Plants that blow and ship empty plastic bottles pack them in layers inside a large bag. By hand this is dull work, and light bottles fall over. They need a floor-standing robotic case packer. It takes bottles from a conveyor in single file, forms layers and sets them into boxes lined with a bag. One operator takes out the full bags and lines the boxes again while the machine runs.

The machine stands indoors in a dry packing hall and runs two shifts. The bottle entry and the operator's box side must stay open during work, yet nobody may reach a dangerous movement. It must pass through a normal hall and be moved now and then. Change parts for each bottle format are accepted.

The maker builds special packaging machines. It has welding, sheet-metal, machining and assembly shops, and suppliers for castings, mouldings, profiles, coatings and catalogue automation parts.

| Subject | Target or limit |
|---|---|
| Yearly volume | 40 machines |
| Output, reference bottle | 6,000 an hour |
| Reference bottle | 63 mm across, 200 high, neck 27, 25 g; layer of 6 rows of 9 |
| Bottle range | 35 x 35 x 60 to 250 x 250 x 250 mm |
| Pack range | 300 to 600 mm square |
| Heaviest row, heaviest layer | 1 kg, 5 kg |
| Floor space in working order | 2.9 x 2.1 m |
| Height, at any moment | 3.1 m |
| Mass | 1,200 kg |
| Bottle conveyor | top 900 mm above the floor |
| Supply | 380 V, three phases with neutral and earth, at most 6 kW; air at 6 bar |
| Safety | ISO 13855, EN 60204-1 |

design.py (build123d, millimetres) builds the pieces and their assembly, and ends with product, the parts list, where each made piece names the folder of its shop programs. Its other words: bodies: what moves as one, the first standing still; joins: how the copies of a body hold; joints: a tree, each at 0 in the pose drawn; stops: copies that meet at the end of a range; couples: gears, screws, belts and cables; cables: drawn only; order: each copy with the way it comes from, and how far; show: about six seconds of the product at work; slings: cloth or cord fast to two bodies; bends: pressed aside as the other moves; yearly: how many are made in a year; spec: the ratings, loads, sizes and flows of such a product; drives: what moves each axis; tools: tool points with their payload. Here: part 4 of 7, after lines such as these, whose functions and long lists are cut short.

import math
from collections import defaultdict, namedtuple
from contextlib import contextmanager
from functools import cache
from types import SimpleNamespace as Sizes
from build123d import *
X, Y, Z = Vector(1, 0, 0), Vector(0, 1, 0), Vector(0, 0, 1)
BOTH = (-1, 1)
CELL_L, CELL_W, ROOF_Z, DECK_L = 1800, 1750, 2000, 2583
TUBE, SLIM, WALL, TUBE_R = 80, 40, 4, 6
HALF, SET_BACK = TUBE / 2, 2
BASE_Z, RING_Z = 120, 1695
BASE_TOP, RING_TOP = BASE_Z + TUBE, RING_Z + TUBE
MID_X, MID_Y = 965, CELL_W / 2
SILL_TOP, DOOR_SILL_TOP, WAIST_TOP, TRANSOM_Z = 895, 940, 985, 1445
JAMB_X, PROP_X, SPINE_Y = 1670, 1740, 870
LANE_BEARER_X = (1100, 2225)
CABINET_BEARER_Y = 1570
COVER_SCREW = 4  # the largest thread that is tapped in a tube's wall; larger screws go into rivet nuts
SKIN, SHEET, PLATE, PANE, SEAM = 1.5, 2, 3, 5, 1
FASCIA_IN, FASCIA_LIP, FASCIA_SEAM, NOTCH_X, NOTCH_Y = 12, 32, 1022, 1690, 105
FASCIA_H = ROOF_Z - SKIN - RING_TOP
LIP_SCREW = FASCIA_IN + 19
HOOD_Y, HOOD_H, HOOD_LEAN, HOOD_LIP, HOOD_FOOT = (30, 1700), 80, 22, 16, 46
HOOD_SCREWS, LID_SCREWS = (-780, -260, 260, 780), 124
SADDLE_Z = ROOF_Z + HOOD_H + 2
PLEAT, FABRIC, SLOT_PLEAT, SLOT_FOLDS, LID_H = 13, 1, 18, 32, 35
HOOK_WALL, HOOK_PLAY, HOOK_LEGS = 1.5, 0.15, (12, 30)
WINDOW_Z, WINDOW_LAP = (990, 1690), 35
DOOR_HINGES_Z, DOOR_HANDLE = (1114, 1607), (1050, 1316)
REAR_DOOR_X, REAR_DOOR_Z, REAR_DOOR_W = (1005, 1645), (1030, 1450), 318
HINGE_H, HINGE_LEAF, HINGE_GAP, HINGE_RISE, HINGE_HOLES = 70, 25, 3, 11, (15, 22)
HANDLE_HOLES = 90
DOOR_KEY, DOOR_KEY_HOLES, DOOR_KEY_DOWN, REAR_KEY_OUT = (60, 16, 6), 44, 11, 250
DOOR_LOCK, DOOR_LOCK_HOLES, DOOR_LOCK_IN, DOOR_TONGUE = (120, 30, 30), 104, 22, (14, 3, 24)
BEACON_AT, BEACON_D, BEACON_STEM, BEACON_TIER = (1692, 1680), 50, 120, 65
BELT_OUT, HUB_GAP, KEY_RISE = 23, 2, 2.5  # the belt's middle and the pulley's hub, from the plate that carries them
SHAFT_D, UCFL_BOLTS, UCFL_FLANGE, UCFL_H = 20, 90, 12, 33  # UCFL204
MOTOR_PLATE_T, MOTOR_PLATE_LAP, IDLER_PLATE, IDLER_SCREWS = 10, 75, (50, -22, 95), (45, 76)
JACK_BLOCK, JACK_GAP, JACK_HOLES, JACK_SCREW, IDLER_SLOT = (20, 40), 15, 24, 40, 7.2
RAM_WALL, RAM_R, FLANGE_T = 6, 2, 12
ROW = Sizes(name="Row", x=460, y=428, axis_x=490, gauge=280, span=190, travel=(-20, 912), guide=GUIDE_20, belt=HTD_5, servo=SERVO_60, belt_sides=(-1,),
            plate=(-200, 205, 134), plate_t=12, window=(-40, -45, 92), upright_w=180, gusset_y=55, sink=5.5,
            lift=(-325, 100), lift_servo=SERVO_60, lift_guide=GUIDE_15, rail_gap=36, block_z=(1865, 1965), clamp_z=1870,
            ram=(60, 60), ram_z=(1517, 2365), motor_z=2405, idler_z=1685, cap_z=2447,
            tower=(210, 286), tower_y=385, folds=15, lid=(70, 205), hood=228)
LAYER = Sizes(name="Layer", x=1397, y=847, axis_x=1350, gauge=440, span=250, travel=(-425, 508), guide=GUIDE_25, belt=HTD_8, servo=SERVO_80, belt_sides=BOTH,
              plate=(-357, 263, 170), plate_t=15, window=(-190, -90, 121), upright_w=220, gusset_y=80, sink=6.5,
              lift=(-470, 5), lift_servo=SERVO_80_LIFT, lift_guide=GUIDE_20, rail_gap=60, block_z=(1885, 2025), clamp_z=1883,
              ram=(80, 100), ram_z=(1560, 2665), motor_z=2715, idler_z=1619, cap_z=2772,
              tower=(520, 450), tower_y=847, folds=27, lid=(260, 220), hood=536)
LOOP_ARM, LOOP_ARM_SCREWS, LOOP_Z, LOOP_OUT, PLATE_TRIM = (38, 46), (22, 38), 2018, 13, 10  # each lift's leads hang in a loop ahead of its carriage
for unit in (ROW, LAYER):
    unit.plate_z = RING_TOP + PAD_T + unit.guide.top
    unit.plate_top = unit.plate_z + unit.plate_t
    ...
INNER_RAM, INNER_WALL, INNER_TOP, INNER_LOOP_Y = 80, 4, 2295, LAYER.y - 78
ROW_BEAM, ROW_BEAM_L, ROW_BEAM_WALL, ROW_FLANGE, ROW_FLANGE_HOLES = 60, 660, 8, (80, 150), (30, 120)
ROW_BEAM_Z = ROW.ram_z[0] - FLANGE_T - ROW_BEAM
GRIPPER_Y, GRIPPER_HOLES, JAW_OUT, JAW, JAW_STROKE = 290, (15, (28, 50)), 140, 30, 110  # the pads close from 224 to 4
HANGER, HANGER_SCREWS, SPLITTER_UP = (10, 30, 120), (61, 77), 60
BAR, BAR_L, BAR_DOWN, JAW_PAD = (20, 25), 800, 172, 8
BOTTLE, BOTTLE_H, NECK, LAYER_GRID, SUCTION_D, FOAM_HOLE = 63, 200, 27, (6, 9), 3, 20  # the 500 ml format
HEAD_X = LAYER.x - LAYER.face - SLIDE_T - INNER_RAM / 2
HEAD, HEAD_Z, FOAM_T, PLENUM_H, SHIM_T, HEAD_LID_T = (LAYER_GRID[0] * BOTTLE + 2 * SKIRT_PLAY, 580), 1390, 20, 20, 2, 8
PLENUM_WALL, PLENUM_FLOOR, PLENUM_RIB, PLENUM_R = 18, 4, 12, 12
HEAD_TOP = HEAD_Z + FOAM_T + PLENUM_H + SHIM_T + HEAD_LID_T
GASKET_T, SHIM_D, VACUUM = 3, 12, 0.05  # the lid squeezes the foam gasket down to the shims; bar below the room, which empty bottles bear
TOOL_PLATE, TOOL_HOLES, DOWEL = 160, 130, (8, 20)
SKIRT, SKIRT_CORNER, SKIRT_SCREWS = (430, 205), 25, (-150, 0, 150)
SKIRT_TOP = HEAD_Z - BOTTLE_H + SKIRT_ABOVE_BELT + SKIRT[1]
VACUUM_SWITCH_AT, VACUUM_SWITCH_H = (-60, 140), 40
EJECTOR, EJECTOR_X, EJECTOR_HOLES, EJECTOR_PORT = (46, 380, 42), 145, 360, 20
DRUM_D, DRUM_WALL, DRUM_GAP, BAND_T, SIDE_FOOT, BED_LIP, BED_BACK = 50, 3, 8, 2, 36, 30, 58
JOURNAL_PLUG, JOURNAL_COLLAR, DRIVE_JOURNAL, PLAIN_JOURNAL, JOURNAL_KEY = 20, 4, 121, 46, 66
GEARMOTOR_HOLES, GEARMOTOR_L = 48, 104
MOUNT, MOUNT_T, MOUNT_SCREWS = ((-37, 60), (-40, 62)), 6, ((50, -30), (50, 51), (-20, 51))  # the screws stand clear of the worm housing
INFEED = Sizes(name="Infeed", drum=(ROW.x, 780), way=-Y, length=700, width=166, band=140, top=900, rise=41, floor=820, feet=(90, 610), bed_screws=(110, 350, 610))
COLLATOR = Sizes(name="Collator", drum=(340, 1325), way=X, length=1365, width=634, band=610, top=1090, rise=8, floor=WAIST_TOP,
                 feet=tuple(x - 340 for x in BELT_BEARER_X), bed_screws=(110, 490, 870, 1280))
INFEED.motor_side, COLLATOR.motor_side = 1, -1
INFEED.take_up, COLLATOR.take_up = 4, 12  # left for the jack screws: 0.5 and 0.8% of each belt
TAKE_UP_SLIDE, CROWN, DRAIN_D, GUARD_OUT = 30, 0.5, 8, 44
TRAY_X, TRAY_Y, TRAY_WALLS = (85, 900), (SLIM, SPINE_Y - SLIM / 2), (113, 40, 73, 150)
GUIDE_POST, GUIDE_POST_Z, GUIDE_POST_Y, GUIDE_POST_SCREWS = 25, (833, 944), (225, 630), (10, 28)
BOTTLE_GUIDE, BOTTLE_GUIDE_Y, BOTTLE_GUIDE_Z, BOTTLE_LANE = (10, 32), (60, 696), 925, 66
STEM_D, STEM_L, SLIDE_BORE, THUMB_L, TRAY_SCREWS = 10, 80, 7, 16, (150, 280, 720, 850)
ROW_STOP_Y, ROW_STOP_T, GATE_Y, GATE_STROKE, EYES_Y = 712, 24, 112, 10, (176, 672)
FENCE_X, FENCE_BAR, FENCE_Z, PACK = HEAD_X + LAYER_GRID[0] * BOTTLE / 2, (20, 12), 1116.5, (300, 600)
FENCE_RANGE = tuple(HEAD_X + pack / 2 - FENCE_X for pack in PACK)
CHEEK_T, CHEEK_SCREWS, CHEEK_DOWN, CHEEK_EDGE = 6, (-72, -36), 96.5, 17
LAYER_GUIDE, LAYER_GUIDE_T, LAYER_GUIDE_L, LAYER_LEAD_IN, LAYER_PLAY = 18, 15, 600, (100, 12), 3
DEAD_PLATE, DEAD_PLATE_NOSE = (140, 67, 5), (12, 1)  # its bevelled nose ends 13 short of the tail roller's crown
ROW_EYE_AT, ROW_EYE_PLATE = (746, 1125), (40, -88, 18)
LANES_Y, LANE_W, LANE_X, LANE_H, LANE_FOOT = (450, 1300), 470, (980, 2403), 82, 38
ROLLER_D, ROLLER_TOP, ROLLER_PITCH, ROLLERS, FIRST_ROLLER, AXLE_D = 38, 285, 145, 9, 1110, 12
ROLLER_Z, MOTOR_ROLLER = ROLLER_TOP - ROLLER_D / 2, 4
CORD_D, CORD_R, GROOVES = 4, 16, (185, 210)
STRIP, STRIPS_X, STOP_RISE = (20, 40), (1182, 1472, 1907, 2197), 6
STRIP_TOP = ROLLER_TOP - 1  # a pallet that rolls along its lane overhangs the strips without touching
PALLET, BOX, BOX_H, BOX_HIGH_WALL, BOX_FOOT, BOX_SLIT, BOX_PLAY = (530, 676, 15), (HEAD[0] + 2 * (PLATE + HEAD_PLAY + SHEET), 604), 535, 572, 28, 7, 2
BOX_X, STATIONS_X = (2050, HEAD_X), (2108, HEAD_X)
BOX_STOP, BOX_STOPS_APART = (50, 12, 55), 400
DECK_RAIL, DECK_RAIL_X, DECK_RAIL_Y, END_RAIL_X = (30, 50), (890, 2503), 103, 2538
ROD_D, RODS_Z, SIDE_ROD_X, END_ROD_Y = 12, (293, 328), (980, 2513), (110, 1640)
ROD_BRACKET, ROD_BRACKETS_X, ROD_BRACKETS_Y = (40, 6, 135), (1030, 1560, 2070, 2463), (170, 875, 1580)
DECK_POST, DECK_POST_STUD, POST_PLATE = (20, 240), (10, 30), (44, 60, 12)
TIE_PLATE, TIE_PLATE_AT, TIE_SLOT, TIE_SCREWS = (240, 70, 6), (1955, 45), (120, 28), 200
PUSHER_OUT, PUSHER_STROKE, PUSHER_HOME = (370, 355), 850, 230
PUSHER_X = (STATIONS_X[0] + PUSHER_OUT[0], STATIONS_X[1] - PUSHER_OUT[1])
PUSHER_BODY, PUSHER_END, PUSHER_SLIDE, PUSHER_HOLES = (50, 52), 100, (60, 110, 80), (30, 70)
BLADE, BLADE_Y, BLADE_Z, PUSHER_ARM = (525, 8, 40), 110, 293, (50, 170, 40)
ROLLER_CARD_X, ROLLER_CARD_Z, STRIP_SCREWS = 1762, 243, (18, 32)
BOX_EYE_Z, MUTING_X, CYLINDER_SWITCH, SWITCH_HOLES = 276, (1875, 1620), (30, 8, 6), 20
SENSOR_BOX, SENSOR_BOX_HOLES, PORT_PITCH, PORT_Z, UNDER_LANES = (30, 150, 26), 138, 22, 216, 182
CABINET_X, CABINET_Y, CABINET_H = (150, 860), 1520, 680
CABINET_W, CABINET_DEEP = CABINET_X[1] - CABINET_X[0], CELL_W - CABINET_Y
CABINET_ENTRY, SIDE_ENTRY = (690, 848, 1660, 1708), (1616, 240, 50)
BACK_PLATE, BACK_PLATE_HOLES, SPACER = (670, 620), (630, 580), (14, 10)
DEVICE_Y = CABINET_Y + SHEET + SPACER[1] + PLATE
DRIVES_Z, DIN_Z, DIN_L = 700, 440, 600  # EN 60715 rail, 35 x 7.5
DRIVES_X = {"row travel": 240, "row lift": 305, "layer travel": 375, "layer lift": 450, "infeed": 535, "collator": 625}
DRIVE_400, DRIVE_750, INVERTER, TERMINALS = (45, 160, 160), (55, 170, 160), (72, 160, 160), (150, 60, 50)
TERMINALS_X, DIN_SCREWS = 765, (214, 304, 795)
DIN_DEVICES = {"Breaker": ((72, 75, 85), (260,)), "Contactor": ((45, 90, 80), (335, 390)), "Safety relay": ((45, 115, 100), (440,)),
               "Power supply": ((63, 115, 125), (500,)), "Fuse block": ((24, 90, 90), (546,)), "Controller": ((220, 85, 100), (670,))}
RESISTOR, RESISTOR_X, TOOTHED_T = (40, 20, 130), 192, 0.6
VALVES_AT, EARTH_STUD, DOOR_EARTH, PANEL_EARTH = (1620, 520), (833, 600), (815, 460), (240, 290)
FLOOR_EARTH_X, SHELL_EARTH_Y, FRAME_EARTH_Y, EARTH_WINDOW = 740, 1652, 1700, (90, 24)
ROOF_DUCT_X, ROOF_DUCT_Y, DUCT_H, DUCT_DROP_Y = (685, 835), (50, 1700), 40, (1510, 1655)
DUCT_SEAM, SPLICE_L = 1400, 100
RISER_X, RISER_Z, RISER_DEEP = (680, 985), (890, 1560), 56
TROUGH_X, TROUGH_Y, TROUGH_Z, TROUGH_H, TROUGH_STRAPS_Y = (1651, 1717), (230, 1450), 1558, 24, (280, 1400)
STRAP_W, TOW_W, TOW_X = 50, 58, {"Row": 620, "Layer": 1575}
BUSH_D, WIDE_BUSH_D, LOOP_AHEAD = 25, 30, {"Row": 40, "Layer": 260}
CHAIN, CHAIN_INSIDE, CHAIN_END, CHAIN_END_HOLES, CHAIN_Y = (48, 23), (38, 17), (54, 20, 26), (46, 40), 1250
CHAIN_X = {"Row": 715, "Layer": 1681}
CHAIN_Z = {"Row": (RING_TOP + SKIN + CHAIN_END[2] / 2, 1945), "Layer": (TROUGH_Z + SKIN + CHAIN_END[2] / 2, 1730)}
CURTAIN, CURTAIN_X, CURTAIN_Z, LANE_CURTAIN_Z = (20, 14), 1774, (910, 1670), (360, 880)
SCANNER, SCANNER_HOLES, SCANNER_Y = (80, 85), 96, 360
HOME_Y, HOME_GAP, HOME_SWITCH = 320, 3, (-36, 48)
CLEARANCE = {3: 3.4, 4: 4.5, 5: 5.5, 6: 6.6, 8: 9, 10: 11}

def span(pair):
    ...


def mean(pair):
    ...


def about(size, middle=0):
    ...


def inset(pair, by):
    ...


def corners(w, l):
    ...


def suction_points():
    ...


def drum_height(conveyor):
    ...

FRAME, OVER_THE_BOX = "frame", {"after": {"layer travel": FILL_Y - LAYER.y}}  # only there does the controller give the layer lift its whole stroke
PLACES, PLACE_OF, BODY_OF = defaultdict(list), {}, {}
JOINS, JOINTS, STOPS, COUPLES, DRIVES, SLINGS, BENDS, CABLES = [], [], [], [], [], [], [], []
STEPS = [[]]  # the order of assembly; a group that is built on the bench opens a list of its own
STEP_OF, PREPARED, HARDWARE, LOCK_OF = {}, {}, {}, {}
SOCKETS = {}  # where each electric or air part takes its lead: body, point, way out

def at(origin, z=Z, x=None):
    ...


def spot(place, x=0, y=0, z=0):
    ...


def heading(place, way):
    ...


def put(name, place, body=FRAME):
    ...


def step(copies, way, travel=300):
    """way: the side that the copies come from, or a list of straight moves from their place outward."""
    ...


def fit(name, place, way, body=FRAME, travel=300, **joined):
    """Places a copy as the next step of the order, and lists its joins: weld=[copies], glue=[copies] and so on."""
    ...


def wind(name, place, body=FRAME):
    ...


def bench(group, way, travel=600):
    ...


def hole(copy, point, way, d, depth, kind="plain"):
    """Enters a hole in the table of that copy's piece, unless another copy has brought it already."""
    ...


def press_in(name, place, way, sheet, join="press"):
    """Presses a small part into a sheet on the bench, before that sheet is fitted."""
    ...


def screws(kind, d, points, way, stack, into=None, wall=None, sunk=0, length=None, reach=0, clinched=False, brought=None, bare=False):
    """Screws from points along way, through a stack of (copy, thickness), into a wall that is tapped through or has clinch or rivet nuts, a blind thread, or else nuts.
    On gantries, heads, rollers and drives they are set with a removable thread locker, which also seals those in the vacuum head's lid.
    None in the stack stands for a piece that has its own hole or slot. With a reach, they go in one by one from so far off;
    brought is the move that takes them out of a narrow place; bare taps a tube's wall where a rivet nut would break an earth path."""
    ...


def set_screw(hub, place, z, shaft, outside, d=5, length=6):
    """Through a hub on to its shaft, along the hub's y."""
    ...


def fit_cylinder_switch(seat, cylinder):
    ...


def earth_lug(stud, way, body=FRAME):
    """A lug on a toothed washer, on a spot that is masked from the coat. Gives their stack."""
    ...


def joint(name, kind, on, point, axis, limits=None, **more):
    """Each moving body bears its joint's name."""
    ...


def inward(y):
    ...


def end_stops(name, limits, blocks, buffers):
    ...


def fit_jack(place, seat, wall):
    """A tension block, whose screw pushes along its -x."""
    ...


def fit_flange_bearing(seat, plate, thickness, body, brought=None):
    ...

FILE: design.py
def build_row_head():
    lift, jaws = "row lift", {-1: "left jaw", 1: "right jaw"}
    with bench("row head", -Z, 200):
        beam = fit("Row beam", Pos(ROW.x, ROW.y, ROW_BEAM_Z), Z, lift)
        hangers = defaultdict(list)
        for end in BOTH:
            centre = Vector(ROW.x, ROW.y + end * GRIPPER_Y, ROW_BEAM_Z)
            place = at(centre, Z, X * -end)
            gripper = put("Gripper body", place, lift)
            fingers = {side: put("Gripper jaw", at(centre + X * side * JAW_OUT, Z, X * side), jaws[side]) for side in BOTH}
            step([gripper, *fingers.values()], -Z)
            screws("Cap", 5, [spot(place, side * GRIPPER_HOLES[0], y, -8) for side in BOTH for y in GRIPPER_HOLES[1]], Z, [(gripper, 8)], beam, ROW_BEAM_WALL)
            SOCKETS.update({("gripper", end, side): (lift, centre + Vector(side * 50, end * 30, -45), Z) for side in BOTH})
            for side, finger in fingers.items():
                hanger = fit("Jaw hanger", PLACE_OF[finger] * Pos(Z=-BAR_DOWN), X * side, jaws[side])
                screws("Cap", 5, [spot(PLACE_OF[finger], HANGER[0], 0, -z) for z in HANGER_SCREWS], X * -side, [(hanger, HANGER[0])], finger)
                hangers[side].append(hanger)
        seat = at(centre + Vector(0, 42, -75), Y)
        fit_cylinder_switch(seat, gripper)  # tells open from closed on the necks
        SOCKETS["jaw switch"] = lift, seat.position + Vector(0, CYLINDER_SWITCH[2] / 2, CYLINDER_SWITCH[1] / 2), Z
        for side in BOTH:
            place = at((ROW.x + side * JAW_OUT, ROW.y, ROW_BEAM_Z - BAR_DOWN), Z, X * side)
            bar = fit("Clamp bar", place, -Z, jaws[side])
            for hanger in hangers[side]:
                screws("Cap", 5, [spot(PLACE_OF[hanger], HANGER[0], y, BAR[1] / 2) for y in about(HANGER[1] / 2)], X * -side, [(hanger, HANGER[0])], bar)
            fit("Clamp pad", at(spot(place, -BAR[0], 0, BAR[1] / 2), X * -side), -Z, jaws[side], glue=[bar])
            joint(jaws[side], "slide", lift, spot(place, z=BAR_DOWN - 30), X * -side, (0, JAW_STROKE))
            DRIVES.append({"joint": jaws[side], "by": [gripper, fingers[side]], "rated": 200, "peak": 240, "speed": 300})
    screws("Cap", 6, [(ROW.x + x, ROW.y + y, ROW.ram_z[0]) for x, y in corners(*ROW_FLANGE_HOLES)], -Z, [(ROW.flange, FLANGE_T)], beam, ROW_BEAM_WALL)
    seat = Pos(ROW.x, ROW.y - ROW.ram[1] / 2, ROW.ram_z[0] + SPLITTER_UP)
    splitter = fit("Air splitter", seat, -Y, lift, 100)
    screws("Cap", 4, [spot(seat, 0, -24, z) for z in about(40)], Y, [(splitter, 24)], ROW.ram_copy, RAM_WALL)


def build_layer_head():
    body, middle = "layer telescope", Pos(HEAD_X, LAYER.y, HEAD_Z + FOAM_T)
    top = HEAD_TOP - HEAD_Z - FOAM_T
    with bench("layer head", -Z, 100):
        plenum = fit("Plenum", middle, Z, body)
        for x, y in suction_points():
            hole(plenum, spot(middle, x, y, PLENUM_FLOOR), -Z, SUCTION_D, PLENUM_FLOOR)
        fit("Suction foam", middle * Pos(Z=-FOAM_T), -Z, body, glue=[plenum])
        gasket = fit("Head gasket", middle * Pos(Z=PLENUM_H), Z, body)
        w, l = HEAD[0] - PLENUM_WALL, HEAD[1] - PLENUM_WALL
        rim = corners(w, l - 60) + corners(w, 3 * BOTTLE) + corners(w / 2, l)
        for x, y in rim:
            hole(gasket, spot(middle, x, y, PLENUM_H), Z, SHIM_D, GASKET_T)
        step([put("Lid shim", middle * Pos(x, y, PLENUM_H), body) for x, y in rim], Z)
        lid = fit("Head lid", middle * Pos(Z=top - HEAD_LID_T), Z, body)
        screws("Cap", 6, [spot(middle, x, y, top) for x, y in rim], -Z, [(lid, HEAD_LID_T), (None, SHIM_T)], plenum)
        hole(lid, spot(middle, -EJECTOR_X, 0, top), -Z, 16, HEAD_LID_T, "tapped")
        fit("Vacuum relief valve", middle * Pos(-EJECTOR_X, 0, top), Z, body)
        seat = middle * Pos(*VACUUM_SWITCH_AT, top)
        hole(lid, seat.position, -Z, 10, HEAD_LID_T, "tapped")
        fit("Vacuum switch", seat, Z, body)
        SOCKETS["vacuum switch"] = body, spot(seat, z=VACUUM_SWITCH_H), Z
        for y in about(TOOL_HOLES):
            hole(lid, spot(middle, 0, y, top), -Z, DOWEL[0] + 0.05, HEAD_LID_T, "reamed")
            hole(LAYER.flange, spot(middle, 0, y, top + FLANGE_T), -Z, DOWEL[0] + 0.05, FLANGE_T, "reamed")
            fit("Dowel", middle * Pos(0, y, top - HEAD_LID_T), Z, body, glue=[lid])  # retaining compound holds and seals it
        ejector = fit("Vacuum ejector", middle * Pos(EJECTOR_X, 0, top), Z, body)
        hole(lid, spot(middle, EJECTOR_X, 0, top), -Z, EJECTOR_PORT, HEAD_LID_T)
        screws("Cap", 5, [spot(middle, EJECTOR_X, y, top + 6) for y in about(EJECTOR_HOLES)], -Z, [(ejector, 6)], lid, HEAD_LID_T)
        SOCKETS["ejector"] = body, spot(middle, EJECTOR_X, 140, top + EJECTOR[2]), Z
        for side in BOTH:
            place = at((HEAD_X + side * HEAD[0] / 2, LAYER.y, SKIRT_TOP), Z, X * side)
            skirt = fit("Head skirt", place, X * side, body)
            screws("Countersunk", 4, [spot(middle, side * (HEAD[0] / 2 + PLATE), y, PLENUM_H / 2) for y in SKIRT_SCREWS], X * -side, [(skirt, PLATE)], plenum, length=12)
    screws("Cap", 8, [spot(middle, x, y, top + FLANGE_T) for x, y in corners(TOOL_HOLES, TOOL_HOLES)], -Z, [(LAYER.flange, FLANGE_T)], lid, HEAD_LID_T)

def build_lanes():
    channels = {}
    for lane, middle in zip(("front lane", "rear lane"), LANES_Y):
        for side, name in zip(BOTH, ("Lane front channel", "Lane rear channel")):
            y = middle + side * LANE_W / 2
            channels[middle, side] = channel = fit(name, Pos(mean(LANE_X), y, BASE_TOP), Z)
            for x, bearer in zip((*LANE_BEARER_X, PROP_X), frame.lane):
                screws("Button", 8, [(x, y + side * 24, BASE_TOP + PLATE)], -Z, [(channel, PLATE)], bearer, WALL)
        axis, rollers = inward(middle), []
        for k in range(ROLLERS):
            place, driven = at((FIRST_ROLLER + k * ROLLER_PITCH, middle, ROLLER_Z), axis), k == MOTOR_ROLLER
            body = lane if driven else f"{lane} roller {k + 1}"
            axle, shell = put("Motor roller stator" if driven else "Roller axle", place), put("Motor roller" if driven else "Roller", place, body)
            step([axle, shell], Z)
            for side in BOTH:
                screws("Button", 8, [place.position + Y * side * (LANE_W / 2 + PLATE)], Y * -side, [(channels[middle, side], PLATE)], axle)
            joint(body, "hinge", FRAME, place.position, Y)
            rollers.append(shell)
            if driven:
                DRIVES.append({"joint": lane, "by": [axle, shell], "rated": 1.2, "peak": 3, "speed": 600})
        for k, pair in enumerate(zip(rollers, rollers[1:])):
            cord = wind("Round belt", at(Vector(FIRST_ROLLER + (k + 0.5) * ROLLER_PITCH, middle, ROLLER_Z) + axis * GROOVES[k % 2], Y))
            follower, leader = pair if k < MOTOR_ROLLER else pair[::-1]
            COUPLES.append({"follows": BODY_OF[follower], "drive": BODY_OF[leader], "ratio": 1, "between": [follower, leader], "belt": cord})
        # The rollers run each pallet against its stop and then stand, as the other box may wait on the deck in the same lane.
        # The eye on the stop sees the pallet only within 5 of there.
        for end, (station, toward) in enumerate(zip(STATIONS_X, (-X, X))):
            x, top = station - toward.X * (PALLET[0] + STRIP[0] + BOX_PLAY) / 2, ROLLER_TOP + STOP_RISE
            with bench(f"{lane} stop {end + 1}", Z):
                stop = fit("Pallet stop", at((x, middle, top), Z, toward), Z)
                seat = at(Vector(x, middle, BOX_EYE_Z) + toward * (STRIP[0] / 2 + 6), Z, -toward)
                eye = fit("Box eye", seat, Z)
                screws("Cap", 3, [spot(seat, -6, v, -12) for v in about(24)], -toward, [(eye, 12)], stop, length=20)
            SOCKETS["box eye", end, middle] = FRAME, spot(seat, z=-30), -Z
            for side in BOTH:
                screws("Button", 6, [(x, middle + side * (LANE_W / 2 + PLATE), top - z) for z in STRIP_SCREWS], Y * -side, [(channels[middle, side], PLATE)], stop, length=20)
    inner = [(channels[LANES_Y[0], 1], LANES_Y[0] + LANE_W / 2, Y), (channels[LANES_Y[1], -1], LANES_Y[1] - LANE_W / 2, -Y)]
    for x in STRIPS_X:
        strip = fit("Slide strip", Pos(x, MID_Y, STRIP_TOP), Z)
        for channel, y, way in inner:
            screws("Button", 6, [(x, y, STRIP_TOP - z) for z in STRIP_SCREWS], way, [(channel, PLATE)], strip, length=20)
    for channel, y, way in inner:
        seat = at(Vector(ROLLER_CARD_X, y, ROLLER_CARD_Z) + way * PLATE, Z, X * way.Y)
        card = fit("Roller driver", seat, Z)
        screws("Button", 4, [spot(seat, x, 3) for x in about(98)], -way, [(card, 3)], channel, PLATE, clinched=True, brought=Z * 300)
        SOCKETS["roller driver", way.Y] = FRAME, seat.position, way
    # Each lane has a pair of muting eyes before its curtain and a pair behind, 458 apart across it: only a pallet covers both.
    for (middle, side), channel in channels.items():
        for end, x in enumerate(MUTING_X):
            seat = at((x, middle + side * (LANE_W / 2 - 6), ROLLER_Z), Z, Y * side)
            eye = fit("Muting eye", seat, Z)
            screws("Cap", 3, [spot(seat, -6, v, -12) for v in about(24)], Y * side, [(eye, 12)], channel, PLATE)
            SOCKETS["muting eye", end, middle, side] = FRAME, spot(seat, z=-30), -Z
    for x, bearer in zip(LANE_BEARER_X, frame.lane):
        box = fit("Sensor box", Pos(x, MID_Y, BASE_TOP), Z)
        screws("Cap", COVER_SCREW, [(x, y, BASE_TOP + SENSOR_BOX[2]) for y in about(SENSOR_BOX_HOLES, MID_Y)], -Z, [(box, SENSOR_BOX[2])], bearer, WALL)


def build_guides():
    """Guide rods on three sides of the deck, the two corner posts and the plate by the front post."""
    w, h = DECK_RAIL
    bearers = list(zip((*LANE_BEARER_X, PROP_X), frame.lane))
    sides = [("Front deck rail", "Front guide rod", Vector(0, DECK_RAIL_Y), X, Y, DECK_RAIL_X[0], SIDE_ROD_X[0], ROD_BRACKETS_X, bearers),
             ("Rear deck rail", "Rear guide rod", Vector(0, CELL_W - DECK_RAIL_Y), X, -Y, DECK_RAIL_X[0], SIDE_ROD_X[0], ROD_BRACKETS_X, bearers),
             ("End deck rail", "End guide rod", Vector(END_RAIL_X, 0), Y, -X, TUBE, END_ROD_Y[0], ROD_BRACKETS_Y, [(y, frame.deck_end) for y in about(1200, MID_Y)])]
    stops_at = about(BOX_STOPS_APART, BOX_X[1]), about(BOX_STOPS_APART, BOX_X[0]), ()  # across from each pusher, they locate the box at the end of its stroke
    for (name, rod_name, line, along, inside, start, rod_start, brackets_at, seats), stops in zip(sides, stops_at):
        line = line + Z * BASE_TOP
        rail = fit(name, Pos(line + along * start + Z * h / 2), Z, travel=100)
        for s, seat in seats:
            screws("Cap", 6, [line + along * s + Z * WALL], -Z, [(None, WALL)], seat, WALL, reach=h)
            hole(rail, line + along * s, Z, CLEARANCE[6], WALL)
            hole(rail, line + along * s + Z * h, -Z, 11, WALL)  # lets the screw and its key in
        face, brackets, rods = line - inside * w / 2, [], []
        for s in brackets_at:
            place = at(face + along * s + Z * 6, Z, inside.cross(Z))
            brackets.append(fit("Rod bracket", place, Z))
            screws("Button", 5, [spot(place, x, -ROD_BRACKET[1], h / 2 - 6) for x in about(20)], inside, [(brackets[-1], ROD_BRACKET[1])], rail, WALL)
        for z in RODS_Z:
            guide = fit(rod_name, Pos(face + inside * ROD_D / 2 + along * rod_start + Z * (z - BASE_TOP)), Z, travel=100)
            rods.append(guide)
            for s, bracket in zip(brackets_at, brackets):
                screws("Button", 5, [face - inside * ROD_BRACKET[1] + along * s + Z * (z - BASE_TOP)], inside, [(bracket, ROD_BRACKET[1])], guide, ROD_D)
        for s in stops:
            place = at(face + inside * ROD_D + along * s + Z * (mean(RODS_Z) - BASE_TOP), Z, inside.cross(Z))
            stop = fit("Box stop", place, Z)
            for guide, z in zip(rods, about(span(RODS_Z))):
                screws("Countersunk", 5, [spot(place, 0, BOX_STOP[1], z)], -inside, [(stop, BOX_STOP[1])], guide, ROD_D)
    for beam, y in zip(frame.base, (HALF, CELL_W - HALF)):
        seat = Vector(DECK_L - HALF, y, BASE_TOP)
        hole(beam, seat, -Z, CLEARANCE[DECK_POST_STUD[0]], WALL)
        fit("Post stud", Pos(seat + Z * (DECK_POST_STUD[1] - WALL - POST_PLATE[2])), Z)
        hole(fit("Deck post", Pos(seat), Z), seat, Z, DECK_POST_STUD[0], 20, "blind")
    seat = Pos(*TIE_PLATE_AT, BASE_TOP)
    plate = fit("Tie plate", seat, -Y)
    screws("Button", 6, [spot(seat, x, 0, TIE_PLATE[2]) for x in about(TIE_SCREWS)], -Z, [(plate, TIE_PLATE[2])], frame.base[0], WALL)


def build_pushers():
    """A pusher starts only with a pallet at its stop, the deck pusher from the green button; it turns back if it misses its end switch."""
    for name, x, y, bearer in zip(("deck pusher", "fill pusher"), PUSHER_X, (PUSHER_HOME, CELL_W - PUSHER_HOME), frame.pusher):
        way = inward(y)
        home = at((x, y, BASE_TOP), Z, X * way.Y)
        cylinder, slide = put("Pusher cylinder", home), put("Pusher slide", home, name)
        with bench(name + " cylinder", Z, 300):
            step([cylinder, slide], Z)
            for v in (0, PUSHER_STROKE):
                seat = at(spot(home, -PUSHER_BODY[0] / 2, v, PORT_Z - BASE_TOP), X * -way.Y)
                fit_cylinder_switch(seat, cylinder)
                lead = inward(seat.position.Y)
                SOCKETS[name, -lead.Y] = FRAME, spot(seat, z=CYLINDER_SWITCH[2] / 2) + lead * CYLINDER_SWITCH[0] / 2, lead
        screws("Cap", 6, [spot(home, 0, v, 8) for v in (10 - PUSHER_END, PUSHER_STROKE + PUSHER_END - 10)], -Z, [(cylinder, 8)], bearer, WALL)
        nose = BLADE_Y - PUSHER_HOME
        with bench(name, Z, 200):
            arm = fit("Pusher arm", home * Pos(0, nose, PUSHER_SLIDE[2]), Z, name)
            bar = fit("Pusher bar", home * Pos(0, nose, BLADE_Z - BASE_TOP), Z, name)
            screws("Countersunk", 5, [spot(PLACE_OF[bar], u, -BLADE[1], 14) for u in about(28)], way, [(bar, BLADE[1])], arm, length=20)
        screws("Cap", 6, [spot(home, u, v, PUSHER_SLIDE[2] + PUSHER_ARM[2]) for u, v in corners(*PUSHER_HOLES)], -Z, [(arm, PUSHER_ARM[2])], slide)
        joint(name, "slide", FRAME, spot(home, z=PUSHER_SLIDE[2]), way, (0, PUSHER_STROKE))
        DRIVES.append({"joint": name, "by": [cylinder, slide], "rated": 110, "peak": 145, "speed": 300})  # at 1.8 bar, for hands can reach the deck
        SOCKETS[name] = FRAME, spot(home, 0, PUSHER_STROKE + PUSHER_END - 20, 35), way


def bolt_conveyor(conveyor, sides, seats, reach=0):
    """From below, through the wall of each seat into the feet of both sides."""
    for side, copy in sides.items():
        for x, (seat, wall) in zip(conveyor.feet, seats):
            point = spot(PLACE_OF[copy], x, side * (conveyor.width / 2 - 21), conveyor.floor - wall - drum_height(conveyor))
            screws("Cap", 6, [point], Z, [(seat, wall)], copy, PLATE, reach=reach, clinched=True)
            if reach:
                hole(seat, point - Z * (reach - wall), Z, 12, wall)  # lets the screw and its key in


def build_conveyor(conveyor):
    name, key, motor = conveyor.name, conveyor.name.lower(), conveyor.motor_side
    place = at((*conveyor.drum, drum_height(conveyor)), Z, conveyor.way)
    across, outer, sides = heading(place, Y), conveyor.width / 2 + PLATE, {}
    sides[motor] = fit(name + " drive side", place, Z)
    # Motor and mount come off outward as one, with the belt slack: the infeed's hangs down, the collator's lies level to pass over the spine.
    off = across * motor
    wall = at(spot(place, 0, motor * outer), off, Y if conveyor is INFEED else -Z)
    flange = wall * Pos(Z=MOUNT_T)
    with bench(key + " gearmotor", off, DRIVE_JOURNAL):
        case, hollow = put("Gearmotor", flange), put("Gearmotor hollow shaft", flange, key)
        step([case, hollow], off)
        mount = fit("Gearmotor mount", wall, -off)
        screws("Countersunk", 6, [spot(wall, x, y) for x, y in corners(GEARMOTOR_HOLES, GEARMOTOR_HOLES)], off, [(mount, MOUNT_T)], case)
    screws("Cap", 6, [spot(flange, x, y) for x, y in MOUNT_SCREWS], -off, [(mount, MOUNT_T)], sides[motor], PLATE, clinched=True)
    SOCKETS[key] = FRAME, spot(flange, 34, -160, 58), heading(flange, -Y)
    with bench(key + " drum", across * -motor, DRIVE_JOURNAL + 5):
        drum = fit(name + " drum", at(place.position, across), Z, key)
        for side in BOTH:
            mouth = spot(place, 0, side * (conveyor.width / 2 - DRUM_GAP - JOURNAL_COLLAR - JOURNAL_PLUG - DRAIN_D / 2), side * DRUM_D / 2)
            hole(drum, mouth, Z * -side, DRAIN_D, DRUM_WALL + 1)  # the plating baths drain at both ends
        end = wall * Pos(Z=-PLATE - DRUM_GAP)
        fit("Drive journal", end, across * motor, key, weld=[drum])
        fit("Plain journal", at(spot(place, 0, -motor * (conveyor.width / 2 - DRUM_GAP)), across * -motor), across * -motor, key, weld=[drum])
        fit("Key", at(spot(end, SHAFT_D / 2 + KEY_RISE, 0, JOURNAL_KEY), heading(end, X), across), heading(end, X), key)
    set_screw(hollow, flange, GEARMOTOR_L - 7, SHAFT_D, 32, 6)
    sides[-motor] = fit(name + " bearing side", place, across * -motor)
    seat = at(spot(place, 0, -motor * outer), across * -motor, conveyor.way)
    set_screw(fit_flange_bearing(seat, sides[-motor], PLATE, key), seat, UCFL_H - 5, SHAFT_D, 28.2, 6)
    bed = fit(name + " bed", place, Z, travel=100)
    tail = at(spot(place, conveyor.length), across)
    axle, roller = put(name + " tail axle", tail), put(name + " tail roller", tail, key + " tail")
    step([axle, roller], Z, 100)
    for side in BOTH:
        screws("Button", 5, [spot(place, x, side * outer, DRUM_D / 2 - 20) for x in conveyor.bed_screws], across * -side, [(sides[side], PLATE)], bed, SHEET, clinched=True)
        # On each side a jack screw pushes the axle's slide out, to tension and track the belt; the axle's screw then locks it.
        out = across * side
        face = at(tail.position + out * (outer + MOTOR_PLATE_T), out, -conveyor.way)
        screws("Button", 8, [face.position], -out, [(fit("Take-up slide", face, out), MOTOR_PLATE_T), (None, PLATE)], axle)
        fit_jack(face * Pos(X=TAKE_UP_SLIDE / 2 + JACK_GAP), sides[side], PLATE)
    band = wind(name + " belt", place)
    joint(key, "hinge", FRAME, place.position, across)
    joint(key + " tail", "hinge", FRAME, tail.position, across)
    COUPLES.append({"follows": key + " tail", "drive": key, "between": [roller, drum], "belt": band})
    DRIVES.append({"joint": key, "by": [case, hollow], "rated": 15, "peak": 25, "speed": 560})
    return place, sides


def build_infeed():
    floor = INFEED.floor - PLATE
    tray = fit("Infeed tray", Pos(mean(TRAY_X), mean(TRAY_Y), floor), [Z * 200, Y * -1000])
    screws("Button", 6, [(x, TRAY_Y[0] + PLATE, SILL_TOP - 25) for x in TRAY_SCREWS], -Y, [(tray, PLATE)], frame.sill, WALL, reach=50)
    screws("Button", 6, [(x, TRAY_Y[1] - PLATE, WAIST_TOP - HALF) for x in TRAY_SCREWS], Y, [(tray, PLATE)], frame.spine, WALL, reach=50)
    with bench("infeed belt", [Z * 320, Y * -1000]):
        _, sides = build_conveyor(INFEED)
        build_bottle_guides(sides)
    bolt_conveyor(INFEED, sides, [(tray, PLATE)] * 2)
    plate = fit("Dead plate", Pos(ROW.x, 0, SILL_TOP), -Y)
    screws("Countersunk", 5, [(x, SLIM / 2, INFEED.top) for x in about(100, ROW.x)], -Z, [(plate, DEAD_PLATE[2])], frame.sill, WALL)


def build_bottle_guides(sides):
    """Each guide is set twice over: its posts run out on their slides, and its stems run through the posts. So the lane goes from 36 to 262."""
    # Only the posts' setting is listed as a joint; the stems give 15 inward and 43 outward
    stop = fit("Row stop", Pos(ROW.x, ROW_STOP_Y, BOTTLE_GUIDE_Z), Z)
    for side, name in zip(BOTH, ("Gate side guide", "Eye side guide")):
        out, face, body = X * side, Vector(ROW.x + side * BOTTLE_LANE / 2, 0, BOTTLE_GUIDE_Z), name.lower()
        back, wall = face + out * BOTTLE_GUIDE[0], ROW.x + side * (INFEED.width / 2 + PLATE)
        screws("Button", 4, [(wall, ROW_STOP_Y + ROW_STOP_T / 2, z) for z in about(16, BOTTLE_GUIDE_Z)], -out, [(sides[side], PLATE)], stop, length=12)
        with bench(body, Z, 150):
            guide = fit(name, Pos(face + Y * BOTTLE_GUIDE_Y[0]), out, body)
            knob = fit("Guide knob", at(back + Y * mean(GUIDE_POST_Y), out), out, body)  # midway between the posts, where a pull doesn't cock them
            screws("Countersunk", 5, [face + Y * mean(GUIDE_POST_Y)], out, [(guide, BOTTLE_GUIDE[0])], knob)
            for y in GUIDE_POST_Y:
                stem = fit("Guide stem", at(back + Y * y, Z, out), out, body)
                screws("Countersunk", 5, [face + Y * y], out, [(guide, BOTTLE_GUIDE[0])], stem)
                foot = Pos(wall + side * GUIDE_POST / 2, y, GUIDE_POST_Z[0])
                post = fit("Guide post", foot, out, body)
                for k, z in enumerate((*GUIDE_POST_SCREWS, BOTTLE_GUIDE_Z - GUIDE_POST_Z[0])):
                    hole(post, spot(foot, -GUIDE_POST / 2, 0, z), X, STEM_D + 0.2, GUIDE_POST)
                    if k:
                        hole(post, spot(foot, 0, GUIDE_POST / 2, z), -Y, 5, GUIDE_POST / 2 - 3, "tapped")
                        fit("Thumb screw", at(spot(foot, 0, STEM_D / 2 + THUMB_L, z), Y), Y, body, 25)
            if side < 0:
                seat = at(back + Y * GATE_Y, X)
                hole(guide, seat.position, X, 16, BOTTLE_GUIDE[0])
                gate = [put("Gate cylinder", seat, body), put("Gate plunger", seat, "bottle gate")]
                step(gate, out)
                screws("Cap", 3, [spot(seat, s * 10, s * 10, -35) for s in BOTH], X, [(gate[0], 35)], guide, BOTTLE_GUIDE[0], length=45)
                joint("bottle gate", "slide", body, seat.position, X, (0, GATE_STROKE))
                DRIVES.append({"joint": "bottle gate", "by": gate, "rated": 10, "peak": 12, "speed": 200})  # 20 N at 1.8 bar, less its spring: an empty bottle bears it
                SOCKETS["gate"] = body, spot(seat, z=-35), -X
            else:
                for k, y in enumerate(EYES_Y):
                    seat = at(back + Y * y, -X, Z)
                    hole(guide, seat.position, -X, 9, BOTTLE_GUIDE[0])
                    eye = fit("Photo eye", seat, [out * 10, Z * 100], body)
                    screws("Cap", 3, [spot(seat, 0, v, -12) for v in about(24)], -X, [(eye, 12)], guide, BOTTLE_GUIDE[0], length=20)
                    SOCKETS[f"eye {k + 1}"] = body, spot(seat, z=-22), X
        roots = [Vector(wall, y, GUIDE_POST_Z[0] + z) for y in GUIDE_POST_Y for z in GUIDE_POST_SCREWS]
        slides = [fit("Post slide", at(root, Z, out), out, travel=100) for root in roots]
        washers = [fit("Washer M6", at(root + out * STEM_L, out), out, travel=30) for root in roots]
        screws("Cap", 6, [root + out * (STEM_L + 1.6) for root in roots], -out, [(None, STEM_L + 1.6)], sides[side], PLATE, clinched=True)
        limits, thumb = (0, STEM_L - GUIDE_POST), f"Thumb screw-{len(PLACES['Thumb screw']) - 1}"
        joint(body, "slide", FRAME, roots[-1], out, limits, holds_by=[thumb, slides[-1]])
        end_stops(body, limits, [post] * 2, [sides[side], washers[-1]])


def build_collator():
    with bench("collating belt", [Z * 250, Y * -100, X * -CELL_L]):
        place, sides = build_conveyor(COLLATOR)
        end = place * Pos(X=COLLATOR.length)
        guard = fit("Collator end guard", end, -Z)
        for side in BOTH:
            screws("Button", 5, [spot(end, x, side * (COLLATOR.width / 2 + PLATE + SHEET), -50) for x in (-45, 0)], Y * -side, [(guard, SHEET)], sides[side], PLATE, clinched=True)
        # An eye counts the rows on their way to the fence.
        seat = at((ROW_EYE_AT[0], COLLATOR.drum[1] + COLLATOR.width / 2 + 2 * PLATE, ROW_EYE_AT[1]), -Y, Z)
        plate = fit("Row eye plate", seat, Y)
        screws("Button", 5, [spot(seat, ROW_EYE_PLATE[1] + 10, v) for v in about(20)], -Y, [(plate, PLATE)], sides[1], PLATE, clinched=True)
        hole(plate, seat.position, -Y, 9, PLATE)
        eye = fit("Photo eye", seat, Y)
        screws("Cap", 3, [spot(seat, 0, v, -12) for v in about(24)], -Y, [(eye, 12)], plate, PLATE)
        SOCKETS["row eye"] = FRAME, spot(seat, z=-22), Y
    bolt_conveyor(COLLATOR, sides, [(bearer, WALL) for bearer in frame.bearers], TUBE)
    build_fence(sides)


def build_fence(sides):
    """The rows close up into a layer against the fence and between two guides, while the belt slips under them."""
    body, middle, outer = "layer fence", Vector(FENCE_X, COLLATOR.drum[1], FENCE_Z), COLLATOR.width / 2 + PLATE
    with bench(body, Z, 200):
        bars = [fit("Fence bar", Pos(middle - Z * (CLEARANCE[8] + FENCE_BAR[1]) / 2), Z, body)]
        cheeks = {side: fit("Fence cheek", Pos(middle + Y * side * (outer + CHEEK_T / 2)), Y * side, body) for side in BOTH}
        bars.append(fit("Fence bar", Pos(middle + Z * (CLEARANCE[8] + FENCE_BAR[1]) / 2), Z, body))
        for side in BOTH:
            for bar in bars:
                screws("Button", 6, [spot(PLACE_OF[bar], FENCE_BAR[0] / 2, side * (outer + CHEEK_T))], Y * -side, [(cheeks[side], CHEEK_T)], bar)
            # Each guide is set along the gap between the bars, for rows of 300 to 600; it has no joint
            place = at(middle + Y * side * (LAYER_GRID[1] * BOTTLE + LAYER_PLAY) / 2, Z * side)
            guide = fit("Layer guide", place, -X, body)
            seat = spot(place, FENCE_BAR[0], LAYER_GUIDE / 2)
            fit("Washer M8", at(seat, X), X, body)
            screws("Cap", 8, [seat + X * 1.6], -X, [(None, FENCE_BAR[0] + 1.6)], guide)
    for side in BOTH:
        screws("Cap", 6, [middle + Vector(x, side * (outer + CHEEK_T), -CHEEK_DOWN) for x in CHEEK_SCREWS], Y * -side, [(None, CHEEK_T)], sides[side], PLATE, clinched=True)
    clamps = STEPS[-1][-1]["put"]
    joint(body, "slide", FRAME, middle, X, FENCE_RANGE, holds_by=[clamps[0], cheeks[1]])
    end_stops(body, FENCE_RANGE, [cheeks[1]] * 2, clamps[::-1])


def build_cabinet():
    corner = Vector(CABINET_X[0], CABINET_Y, BASE_TOP)
    with bench("cabinet", Y):
        shell = fit("Cabinet shell", Pos(corner), Z)
        fit("Cabinet left wall", Pos(corner), -X, weld=[shell])
        wall = fit("Cabinet right wall", Pos(corner + X * CABINET_W), X, weld=[shell])
        hole(wall, (CABINET_X[1], *SIDE_ENTRY[:2]), X, SIDE_ENTRY[2], PLATE)
        fit("Cabinet grommet", at((CABINET_X[1], *SIDE_ENTRY[:2]), -X), -X, snap=[wall])
        fit("Cable entry seal", Pos(Z=BASE_TOP + CABINET_H), Z, snap=[shell])
        outside = CABINET_X[1] + PLATE
        valves = fit("Valve bank", Pos(outside, *VALVES_AT), X)
        screws("Cap", 5, [spot(PLACE_OF[valves], 25, y, z) for y, z in corners(60, 130)], -X, [(valves, 25)], wall, PLATE, clinched=True)
    for y, beam in ((CABINET_BEARER_Y, frame.cabinet), (CELL_W - HALF, frame.base[1])):
        screws("Button", 8, [(x, y, BASE_TOP + SHEET) for x in inset(CABINET_X, 50)], -Z, [(shell, SHEET)], beam, WALL)
    stud = Pos(FLOOR_EARTH_X, SHELL_EARTH_Y, BASE_TOP + SHEET)
    screws("Button", 5, [spot(stud, z=1 + TOOTHED_T)], -Z, [*earth_lug(stud, Y), (shell, SHEET)])
    stud = Pos(FLOOR_EARTH_X, FRAME_EARTH_Y, BASE_TOP)
    screws("Button", 5, [spot(stud, z=1 + TOOTHED_T)], -Z, earth_lug(stud, [Z * 20, Y * 200]), frame.base[1], WALL, bare=True)
    middle = Pos(mean(CABINET_X), DEVICE_Y, BASE_TOP + CABINET_H / 2)
    points = [spot(middle, x, 0, z) for x, z in corners(*BACK_PLATE_HOLES)]
    step([put("Plate spacer", at(p - Y * PLATE, -Y)) for p in points], Y)
    with bench("mounting plate", Y):
        plate = fit("Mounting plate", middle, Y)
        devices = zip(("Servo drive 400",) * 2 + ("Servo drive 750",) * 2 + ("Inverter",) * 2, DRIVES_X.values(), [DRIVE_400[2]] * 6)
        for name, x, h in (*devices, ("Terminal strip", TERMINALS_X, TERMINALS[2]), ("Braking resistor", RESISTOR_X, RESISTOR[2])):
            device = fit(name, Pos(x, DEVICE_Y, DRIVES_Z), Y)
            screws("Button", 4, [(x, DEVICE_Y + 4, z) for z in about(h + 14, DRIVES_Z)], -Y, [(device, 4)], plate, PLATE, clinched=True)
        stud = at((EARTH_STUD[0], DEVICE_Y, EARTH_STUD[1]), Y, Z)
        screws("Button", 5, [spot(stud, z=1 + TOOTHED_T)], -Y, earth_lug(stud, Y), plate, PLATE, clinched=True)
        rail = fit("Device rail", Pos(mean(CABINET_X), DEVICE_Y, DIN_Z), Y)
        screws("Button", 4, [(x, DEVICE_Y + 1, DIN_Z) for x in DIN_SCREWS], -Y, [(rail, 1)], plate, PLATE, clinched=True)
        for name, (_, places) in DIN_DEVICES.items():
            for x in places:
                fit(name, Pos(x, DEVICE_Y, DIN_Z), Y, snap=[rail])
    screws("Cap", 6, points, -Y, [(plate, PLATE), (None, SPACER[1]), (shell, SHEET)])


def fit_chain_end(name, tray):
    seat = Pos(CHAIN_X[name], CHAIN_Y, CHAIN_Z[name][0])
    end = fit("Chain fixed end", seat, Z)
    screws("Cap", 4, [spot(seat, x, CHAIN_END[1] / 2, CHAIN_END[2] / 2) for x in about(CHAIN_END_HOLES[0])], -Z, [(end, CHAIN_END[2]), (tray, SKIN)])


def build_cable_ways():
    with bench("roof duct", Z, 400):
        splice, *lengths = [fit(name, Pos(ROOF_DUCT_X[0], 0, RING_TOP), Z) for name in ("Duct splice", "Roof duct", "Roof duct outlet")]
        for length, y in zip(lengths, about(SPLICE_L - 30, DUCT_SEAM)):
            screws("Button", 5, [(ROOF_DUCT_X[1] - x, y, RING_TOP + SKIN) for x in (20, 90)], -Z, [(length, SKIN)], splice, PLATE, clinched=True)
        fit_chain_end("Row", lengths[0])
    for length, y, beam in zip(lengths, inset(ROOF_DUCT_Y, 12), frame.top):
        screws("Button", COVER_SCREW, [(x, y, RING_TOP + SKIN) for x in inset(ROOF_DUCT_X, 40)], -Z, [(length, SKIN)], beam, WALL)
    riser = fit("Riser duct", at((RISER_X[1], CELL_W - SLIM, RISER_Z[0]), Z, -X), [Y * -200, Z * 110, X * -1100])
    screws("Button", COVER_SCREW, [(MID_X - 15, CELL_W - SLIM - SKIN, z) for z in inset(RISER_Z, 130)], Y, [(riser, SKIN)], frame.middle[1], WALL)
    screws("Button", COVER_SCREW, [(RISER_X[0] + 20, CELL_W - SLIM - SKIN, WAIST_TOP - HALF)], Y, [(riser, SKIN)], frame.rear_girts[0], WALL, reach=75)
    with bench("trough", -Z, 200):
        trough = fit("Carrier trough", Pos(TROUGH_X[0], 0, TROUGH_Z), Z)
        fit_chain_end("Layer", trough)
        straps = [fit("Trough strap", Pos(TROUGH_X[1], y, TROUGH_Z), X) for y in TROUGH_STRAPS_Y]
        for strap, y in zip(straps, TROUGH_STRAPS_Y):
            screws("Button", 4, [(TROUGH_X[1] + PLATE, y, TROUGH_Z + 15)], -X, [(strap, PLATE), (trough, SKIN)])
    for strap, y in zip(straps, TROUGH_STRAPS_Y):
        screws("Button", COVER_SCREW, [(TROUGH_X[1], y, z) for z in about(30, RING_Z + HALF)], X, [(strap, PLATE)], frame.right_top, WALL)


def fit_tow_arm(unit, y, z, way, travel):
    body, seat = unit.name.lower() + " travel", Pos(CHAIN_X[unit.name], y, CHAIN_Z[unit.name][1])
    with bench(unit.name.lower() + " tow arm", way, travel):
        arm = fit(unit.name + " tow arm", Pos(TOW_X[unit.name], y, z), Z, body)
        end = fit("Chain moving end", seat, -Y, body, 100)
        screws("Button", 4, [spot(seat, 0, -4, up) for up in about(CHAIN_END_HOLES[1])], Y, [(end, 4), (arm, PLATE)])
    return arm


def build_tow_arms():
    arm = fit_tow_arm(ROW, ROW.y, ROW.plate_top, Z, 300)
    screws("Button", 5, [spot(PLACE_OF[arm], x, 26, PLATE) for x in (10, 34)], -Z, [(arm, PLATE)], ROW.carriage, ROW.plate_t)
    arm = fit_tow_arm(LAYER, LAYER.y + LAYER.plate[2], LAYER.plate_z, Y, 100)
    screws("Button", 5, [spot(PLACE_OF[arm], x, PLATE, LAYER.plate_t / 2) for x in (30, 68)], -Y, [(arm, PLATE)], LAYER.carriage)
    for unit in (ROW, LAYER):
        for title, host, width, grip, up in zip(("upright", "ram"), (unit.upright, unit.ram_copy), (unit.upright_w, unit.ram[1]), unit.loop_ends, (-Z, Z)):
            seat = at((grip.X, unit.y - width / 2, grip.Z), up, X * up.Z)
            arm = fit(f"{unit.name} {title} loop arm", seat, -Y, BODY_OF[host], 100)
            screws("Button", 4, [spot(seat, 0, -PLATE, z) for z in LOOP_ARM_SCREWS], Y, [(arm, PLATE)], host, RAM_WALL if title == "ram" else None)
            for y in (grip.Y, INNER_LOOP_Y) if host == LAYER.ram_copy else (grip.Y,):
                hole(arm, (grip.X, y, grip.Z), up, BUSH_D, PLATE)
                press_in("Lead grip", Pos(grip.X, y, grip.Z + PLATE * (up is Z)), Z, arm, "snap")


def build_sensors():
    for unit in (ROW, LAYER):
        seat = at((unit.rails_x[0] + HALF, HOME_Y, unit.plate_z - HOME_GAP - HOME_SWITCH[1]), X, Y)
        switch = fit("Home switch", seat, -Z, travel=120)
        screws("Cap", 4, [spot(seat, 0, v, 10) for v in (-12, -28)], -X, [(switch, 10)], unit.beams[0], WALL, reach=30)
        SOCKETS[unit.name.lower() + " home"] = FRAME, spot(seat, 0, HOME_SWITCH[0], 5), -Z
    # The doors stay locked until all axes stand. Each lock sits by its door's handle, so that a pull there doesn't twist the pane open.
    switches = [("front door", frame.middle[0], at((MID_X + HALF, DOOR_LOCK_IN, DOOR_HANDLE[1]), X, Z))]
    switches += [(f"rear {side} door", frame.transom, at((x, CELL_W - DOOR_LOCK_IN, TRANSOM_Z), -Z)) for side, x in zip(("left", "right"), inset(REAR_DOOR_X, REAR_KEY_OUT))]
    for k, (door, beam, seat) in enumerate(switches):
        out, inside = heading(seat, Z), inward(seat.position.Y)
        switch = fit("Door switch", seat, out, travel=60)
        screws("Cap", 4, [spot(seat, u, 0, DOOR_LOCK[2]) for u in about(DOOR_LOCK_HOLES)], -out, [(switch, DOOR_LOCK[2])], beam, WALL)
        SOCKETS[f"door {k + 1}"] = FRAME, spot(seat, z=DOOR_LOCK[2] - 8) + inside * DOOR_LOCK[1] / 2, inside
        LOCK_OF[door] = seat
    # The row clamp works just inside the open bay, too near for a curtain. A scanner under the base watches the floor before it instead:
    # 1600 mm/s x 0.25 s + 1180 = 1580 out from the clamp (ISO 13855). The legs of the feeding conveyor are taught to it.
    seat = Pos(PUSHER_X[1], SCANNER_Y, BASE_Z)
    scanner = fit("Floor scanner", seat, [Z * -10, Y * -500])
    screws("Button", COVER_SCREW, [spot(seat, 0, y, -4) for y in about(SCANNER_HOLES)], Z, [(scanner, 4)], frame.pusher[1], WALL)
    SOCKETS["scanner"] = FRAME, spot(seat, -30, SCANNER[0] / 2, -25), Y


def build_curtains():
    """One curtain closes the deck end above the boxes. Below it each lane has its own, muted only while its rollers run and a box fills it to within 100 a side."""
    posts = list(zip(frame.posts[2:], (TUBE, CELL_W - TUBE), (Y, -Y)))
    middle = [(frame.upright, SPINE_Y + side * SLIM / 2, Y * side) for side in BOTH]
    for name, x, heights, seats in (("Lane curtain", PROP_X, LANE_CURTAIN_Z, posts + middle), ("Light curtain", CURTAIN_X, CURTAIN_Z, posts)):
        for k, (post, y, looks) in enumerate(seats):
            seat = at((x, y, mean(heights)), Z, looks.cross(Z))
            bar = fit(name, seat, X, travel=100)
            screws("Button", COVER_SCREW, [spot(seat, 0, 3, z) for z in about(span(heights) + 18)], -looks, [(bar, 3)], post, WALL)
            way = X if name == "Lane curtain" and post != frame.upright else -X
            z = inset(heights, 15)[post != frame.upright]
            SOCKETS[f"{name.lower()} {k + 1}"] = FRAME, Vector(x, y, z) + looks * CURTAIN[1] / 2 + way * CURTAIN[0] / 2, way

def build_roof():
    near, far, right = FASCIA_IN, CELL_W - FASCIA_IN, CELL_L - FASCIA_IN
    lips = []

    def stand_fascia(name, start, along, stations, beam):
        place = at((*start, RING_TOP), Z, along)
        copy = fit(name, place, along.cross(Z))
        lips.append((copy, [spot(place, s, LIP_SCREW - FASCIA_IN) for s in stations], along, beam))
        return copy

    long_stations = (65, 320, 690, 945)
    stand_fascia("Long fascia", (near, near), X, long_stations, frame.top[0])
    stand_fascia("Long fascia", (FASCIA_SEAM - SEAM, far), -X, long_stations, frame.top[1])
    stand_fascia("Left fascia", (near, far - SHEET - SEAM), -Y, (110, 610, 1110, 1590), frame.left_top)
    stand_fascia("Rear fascia", (right, far), -X, (150, 420, 700), frame.top[1])
    with bench("corner fascia", X):
        front = stand_fascia("Front fascia", (FASCIA_SEAM + SEAM, near), X, (20, 595), frame.top[0])
        notch = fit("Notch fascia", Pos(NOTCH_X, NOTCH_Y, RING_TOP), Z, weld=[front])
        side = stand_fascia("Right fascia", (right, NOTCH_Y + SHEET), Y, (60, 550, 1040, 1510), frame.right_top)
        JOINS.append([side, notch, "weld"])
    for copy, points, _, beam in lips:
        screws("Button", COVER_SCREW, [p + Z * SHEET for p in points], -Z, [(copy, SHEET)], beam, WALL)
        for p in points:
            hole(copy, p + Z * FASCIA_H, -Z, 11, SHEET)  # lets a straight driver through; the roof covers it
    for unit, rests in ((ROW, lips[:3]), (LAYER, lips[3:])):
        name, travel, lift = unit.name, unit.name.lower() + " travel", unit.name.lower() + " lift"
        with bench(name.lower() + " roof", Z, 900):
            ends = [fit(name + " housing end", Pos(unit.axis_x, HOOD_Y[0], ROOF_Z), -Y)]
            walls = [fit("Housing side", at((unit.axis_x + s * unit.hood / 2, mean(HOOD_Y), ROOF_Z), Z, X * -s), Z, weld=ends) for s in BOTH]
            ends.append(fit(name + " housing end", Pos(unit.axis_x, HOOD_Y[1] - SHEET, ROOF_Z), Y, weld=walls))
            roof = fit(name + " roof", Pos(Z=ROOF_Z), -Z)
            for wall in walls:
                screws("Button", 5, [spot(PLACE_OF[wall], 22, y, -SKIN) for y in HOOD_SCREWS], Z, [(roof, SKIN)], wall, SHEET, clinched=True)
            if unit is LAYER:
                fit_beacon(roof)
        for copy, points, along, _ in rests:
            screws("Button", 5, [p + along * 25 + Z * (ROOF_Z - RING_TOP) for p in points], -Z, [(roof, SKIN)], copy, SHEET, clinched=True)
        flats = []
        for s, title, y, end in zip(BOTH, ("front", "rear"), inset(HOOD_Y, SHEET / 2), ends):
            body, edge = f"{name.lower()} {title} hook", Vector(unit.axis_x, y, ROOF_Z + HOOD_H)
            hook = fit(name + " bellows hook", at(edge, Z, X * -s), Z, body, 60)
            joint(body, "slide", FRAME, edge, Z, (0, HOOK_LEGS[0]), lifts_off=True)
            flats.append(fit(f"{name} {title} slot bellows", at((unit.axis_x, unit.tower_y + s * unit.tower[1] / 2, ROOF_Z), Z, X * s), Z, travel, 100, glue=[hook]))
            SLINGS.append([flats[-1], body, travel])
            BENDS.append([flats[-1], end])  # the pleats close against the end plate
        middle = Pos(unit.axis_x, unit.tower_y)
        saddle = fit(name + " saddle", middle * Pos(Z=SADDLE_Z), Z, travel, 800, glue=flats)
        screws("Button", 5, [(unit.x + unit.face + unit.plate_t / 2, unit.y + y, SADDLE_Z + PLATE) for y in (-70, 0, 70)], -Z, [(saddle, PLATE)], unit.upright)
        for pillar in unit.pillars:
            screws("Button", 6, [spot(PLACE_OF[pillar], z=SADDLE_Z + PLATE - unit.plate_top)], -Z, [(saddle, PLATE)], pillar)
        tower = fit(name + " tower bellows", middle * Pos(Z=SADDLE_Z + PLATE), Z, travel, 800, glue=[saddle])
        cap = fit(name + " tower cap", middle * Pos(Z=unit.cap_z), Z, lift, glue=[tower])
        top = unit.cap_z + PLATE
        screws("Button", 5, [(x, unit.y + (unit.ram[1] + MOTOR_PLATE_T) / 2, top) for x in about(28, unit.x)], -Z, [(cap, PLATE)], unit.motor_plate)
        points = [spot(middle, 0, y, top) for y in about(LID_SCREWS)]
        step([put("Lid spacer", Pos(p), lift) for p in points], Z)
        lid = fit(name + " tower lid", at(spot(middle, z=top + LID_H), -Z), Z, lift)
        screws("Button", 5, [p + Z * LID_H for p in points], -Z, [(lid, SKIN), (None, LID_H - SKIN)], cap, PLATE, clinched=True)
        SLINGS.append([tower, travel, lift])


def fit_beacon(roof):
    seat = Pos(*BEACON_AT, ROOF_Z)
    stem = put("Beacon stem", seat)
    step([stem] + [put(colour + " lens", seat * Pos(Z=BEACON_STEM + k * BEACON_TIER)) for k, colour in enumerate(("Amber", "Red", "Green"))], Z)
    screws("Button", 4, [spot(seat, x, y, 6) for x, y in corners(38, 38)], -Z, [(stem, 6), (roof, SKIN)])
    hole(roof, seat.position, -Z, BUSH_D, SKIN)
    press_in("Panel grommet", seat, Z, roof, "snap")


def cover_screws(copy, way, rows):
    for points, tube_copy in rows:
        screws("Button", COVER_SCREW, [Vector(p) - way * SKIN for p in points], way, [(copy, SKIN)], tube_copy, WALL)


def glaze(surround, pane, centre, way, width):
    """A pane behind its surround, on screws and nuts."""
    place = at(centre, way)
    copy = fit(pane, place, way)
    w, h = width - WINDOW_LAP, span(WINDOW_Z) - WINDOW_LAP
    screws("Button", 5, [spot(place, x, y, -SKIN) for x, y in corners(w, h) + corners(round(w / 3), h)], way, [(surround, SKIN), (copy, PANE)])


def screw_hinges(leaves, out, surround, post):
    for fixed, _ in leaves:
        screws("Countersunk", 5, [spot(PLACE_OF[fixed], HINGE_HOLES[0], -2 * PANE, v) for v in about(2 * HINGE_HOLES[1])], -out, [(fixed, 2 * PANE), (surround, SKIN)], post, WALL)


def on_rear(point, out=0):
    return at((point[0], CELL_W + out, point[1]), Y)


def hang_door(name, pane, edge, hinges_z, bottom, handle_at, toward, surround, post):
    """edge: x and y of the hinged edge on the surround's face; toward: from there to the door's free edge."""
    out = -inward(edge[1])
    foot = Vector(*edge, bottom) + out * PANE / 2
    with bench(name, out):
        door = fit(pane, at(foot, toward.cross(Z), toward), out, name)
        grip = at(Vector(*edge, handle_at[1]) + toward * handle_at[0] + out * PANE, out)
        handle = fit("Door handle", grip, out, name)
        screws("Button", 5, [spot(grip, 0, v, -PANE) for v in about(HANDLE_HOLES)], out, [(door, PANE)], handle)
        slot = spot(LOCK_OF[name], z=DOOR_KEY_DOWN)
        seat = at((slot.X, edge[1], slot.Z), -out, heading(LOCK_OF[name], X))
        tongue = fit("Door tongue", seat, -out, name)
        screws("Button", 4, [spot(seat, u, 0, -PANE) for u in about(DOOR_KEY_HOLES)], -out, [(door, PANE)], tongue, DOOR_KEY[2])
        leaves = []
        for z in hinges_z:
            place = at(Vector(*edge, z) - toward * HINGE_GAP, toward.cross(out), -toward)
            leaves.append([put("Hinge frame leaf", place), put("Hinge door leaf", place, name)])
            step(leaves[-1], out)
            screws("Countersunk", 5, [spot(place, -HINGE_HOLES[0] - 2, -2 * PANE, v) for v in about(2 * HINGE_HOLES[1])], -out, [(leaves[-1][1], PANE), (door, PANE)])
    screw_hinges(leaves, out, surround, post)
    joint(name, "hinge", FRAME, spot(place, 0, -HINGE_RISE), toward.cross(out), (0, 110), holds_by=leaves[0])
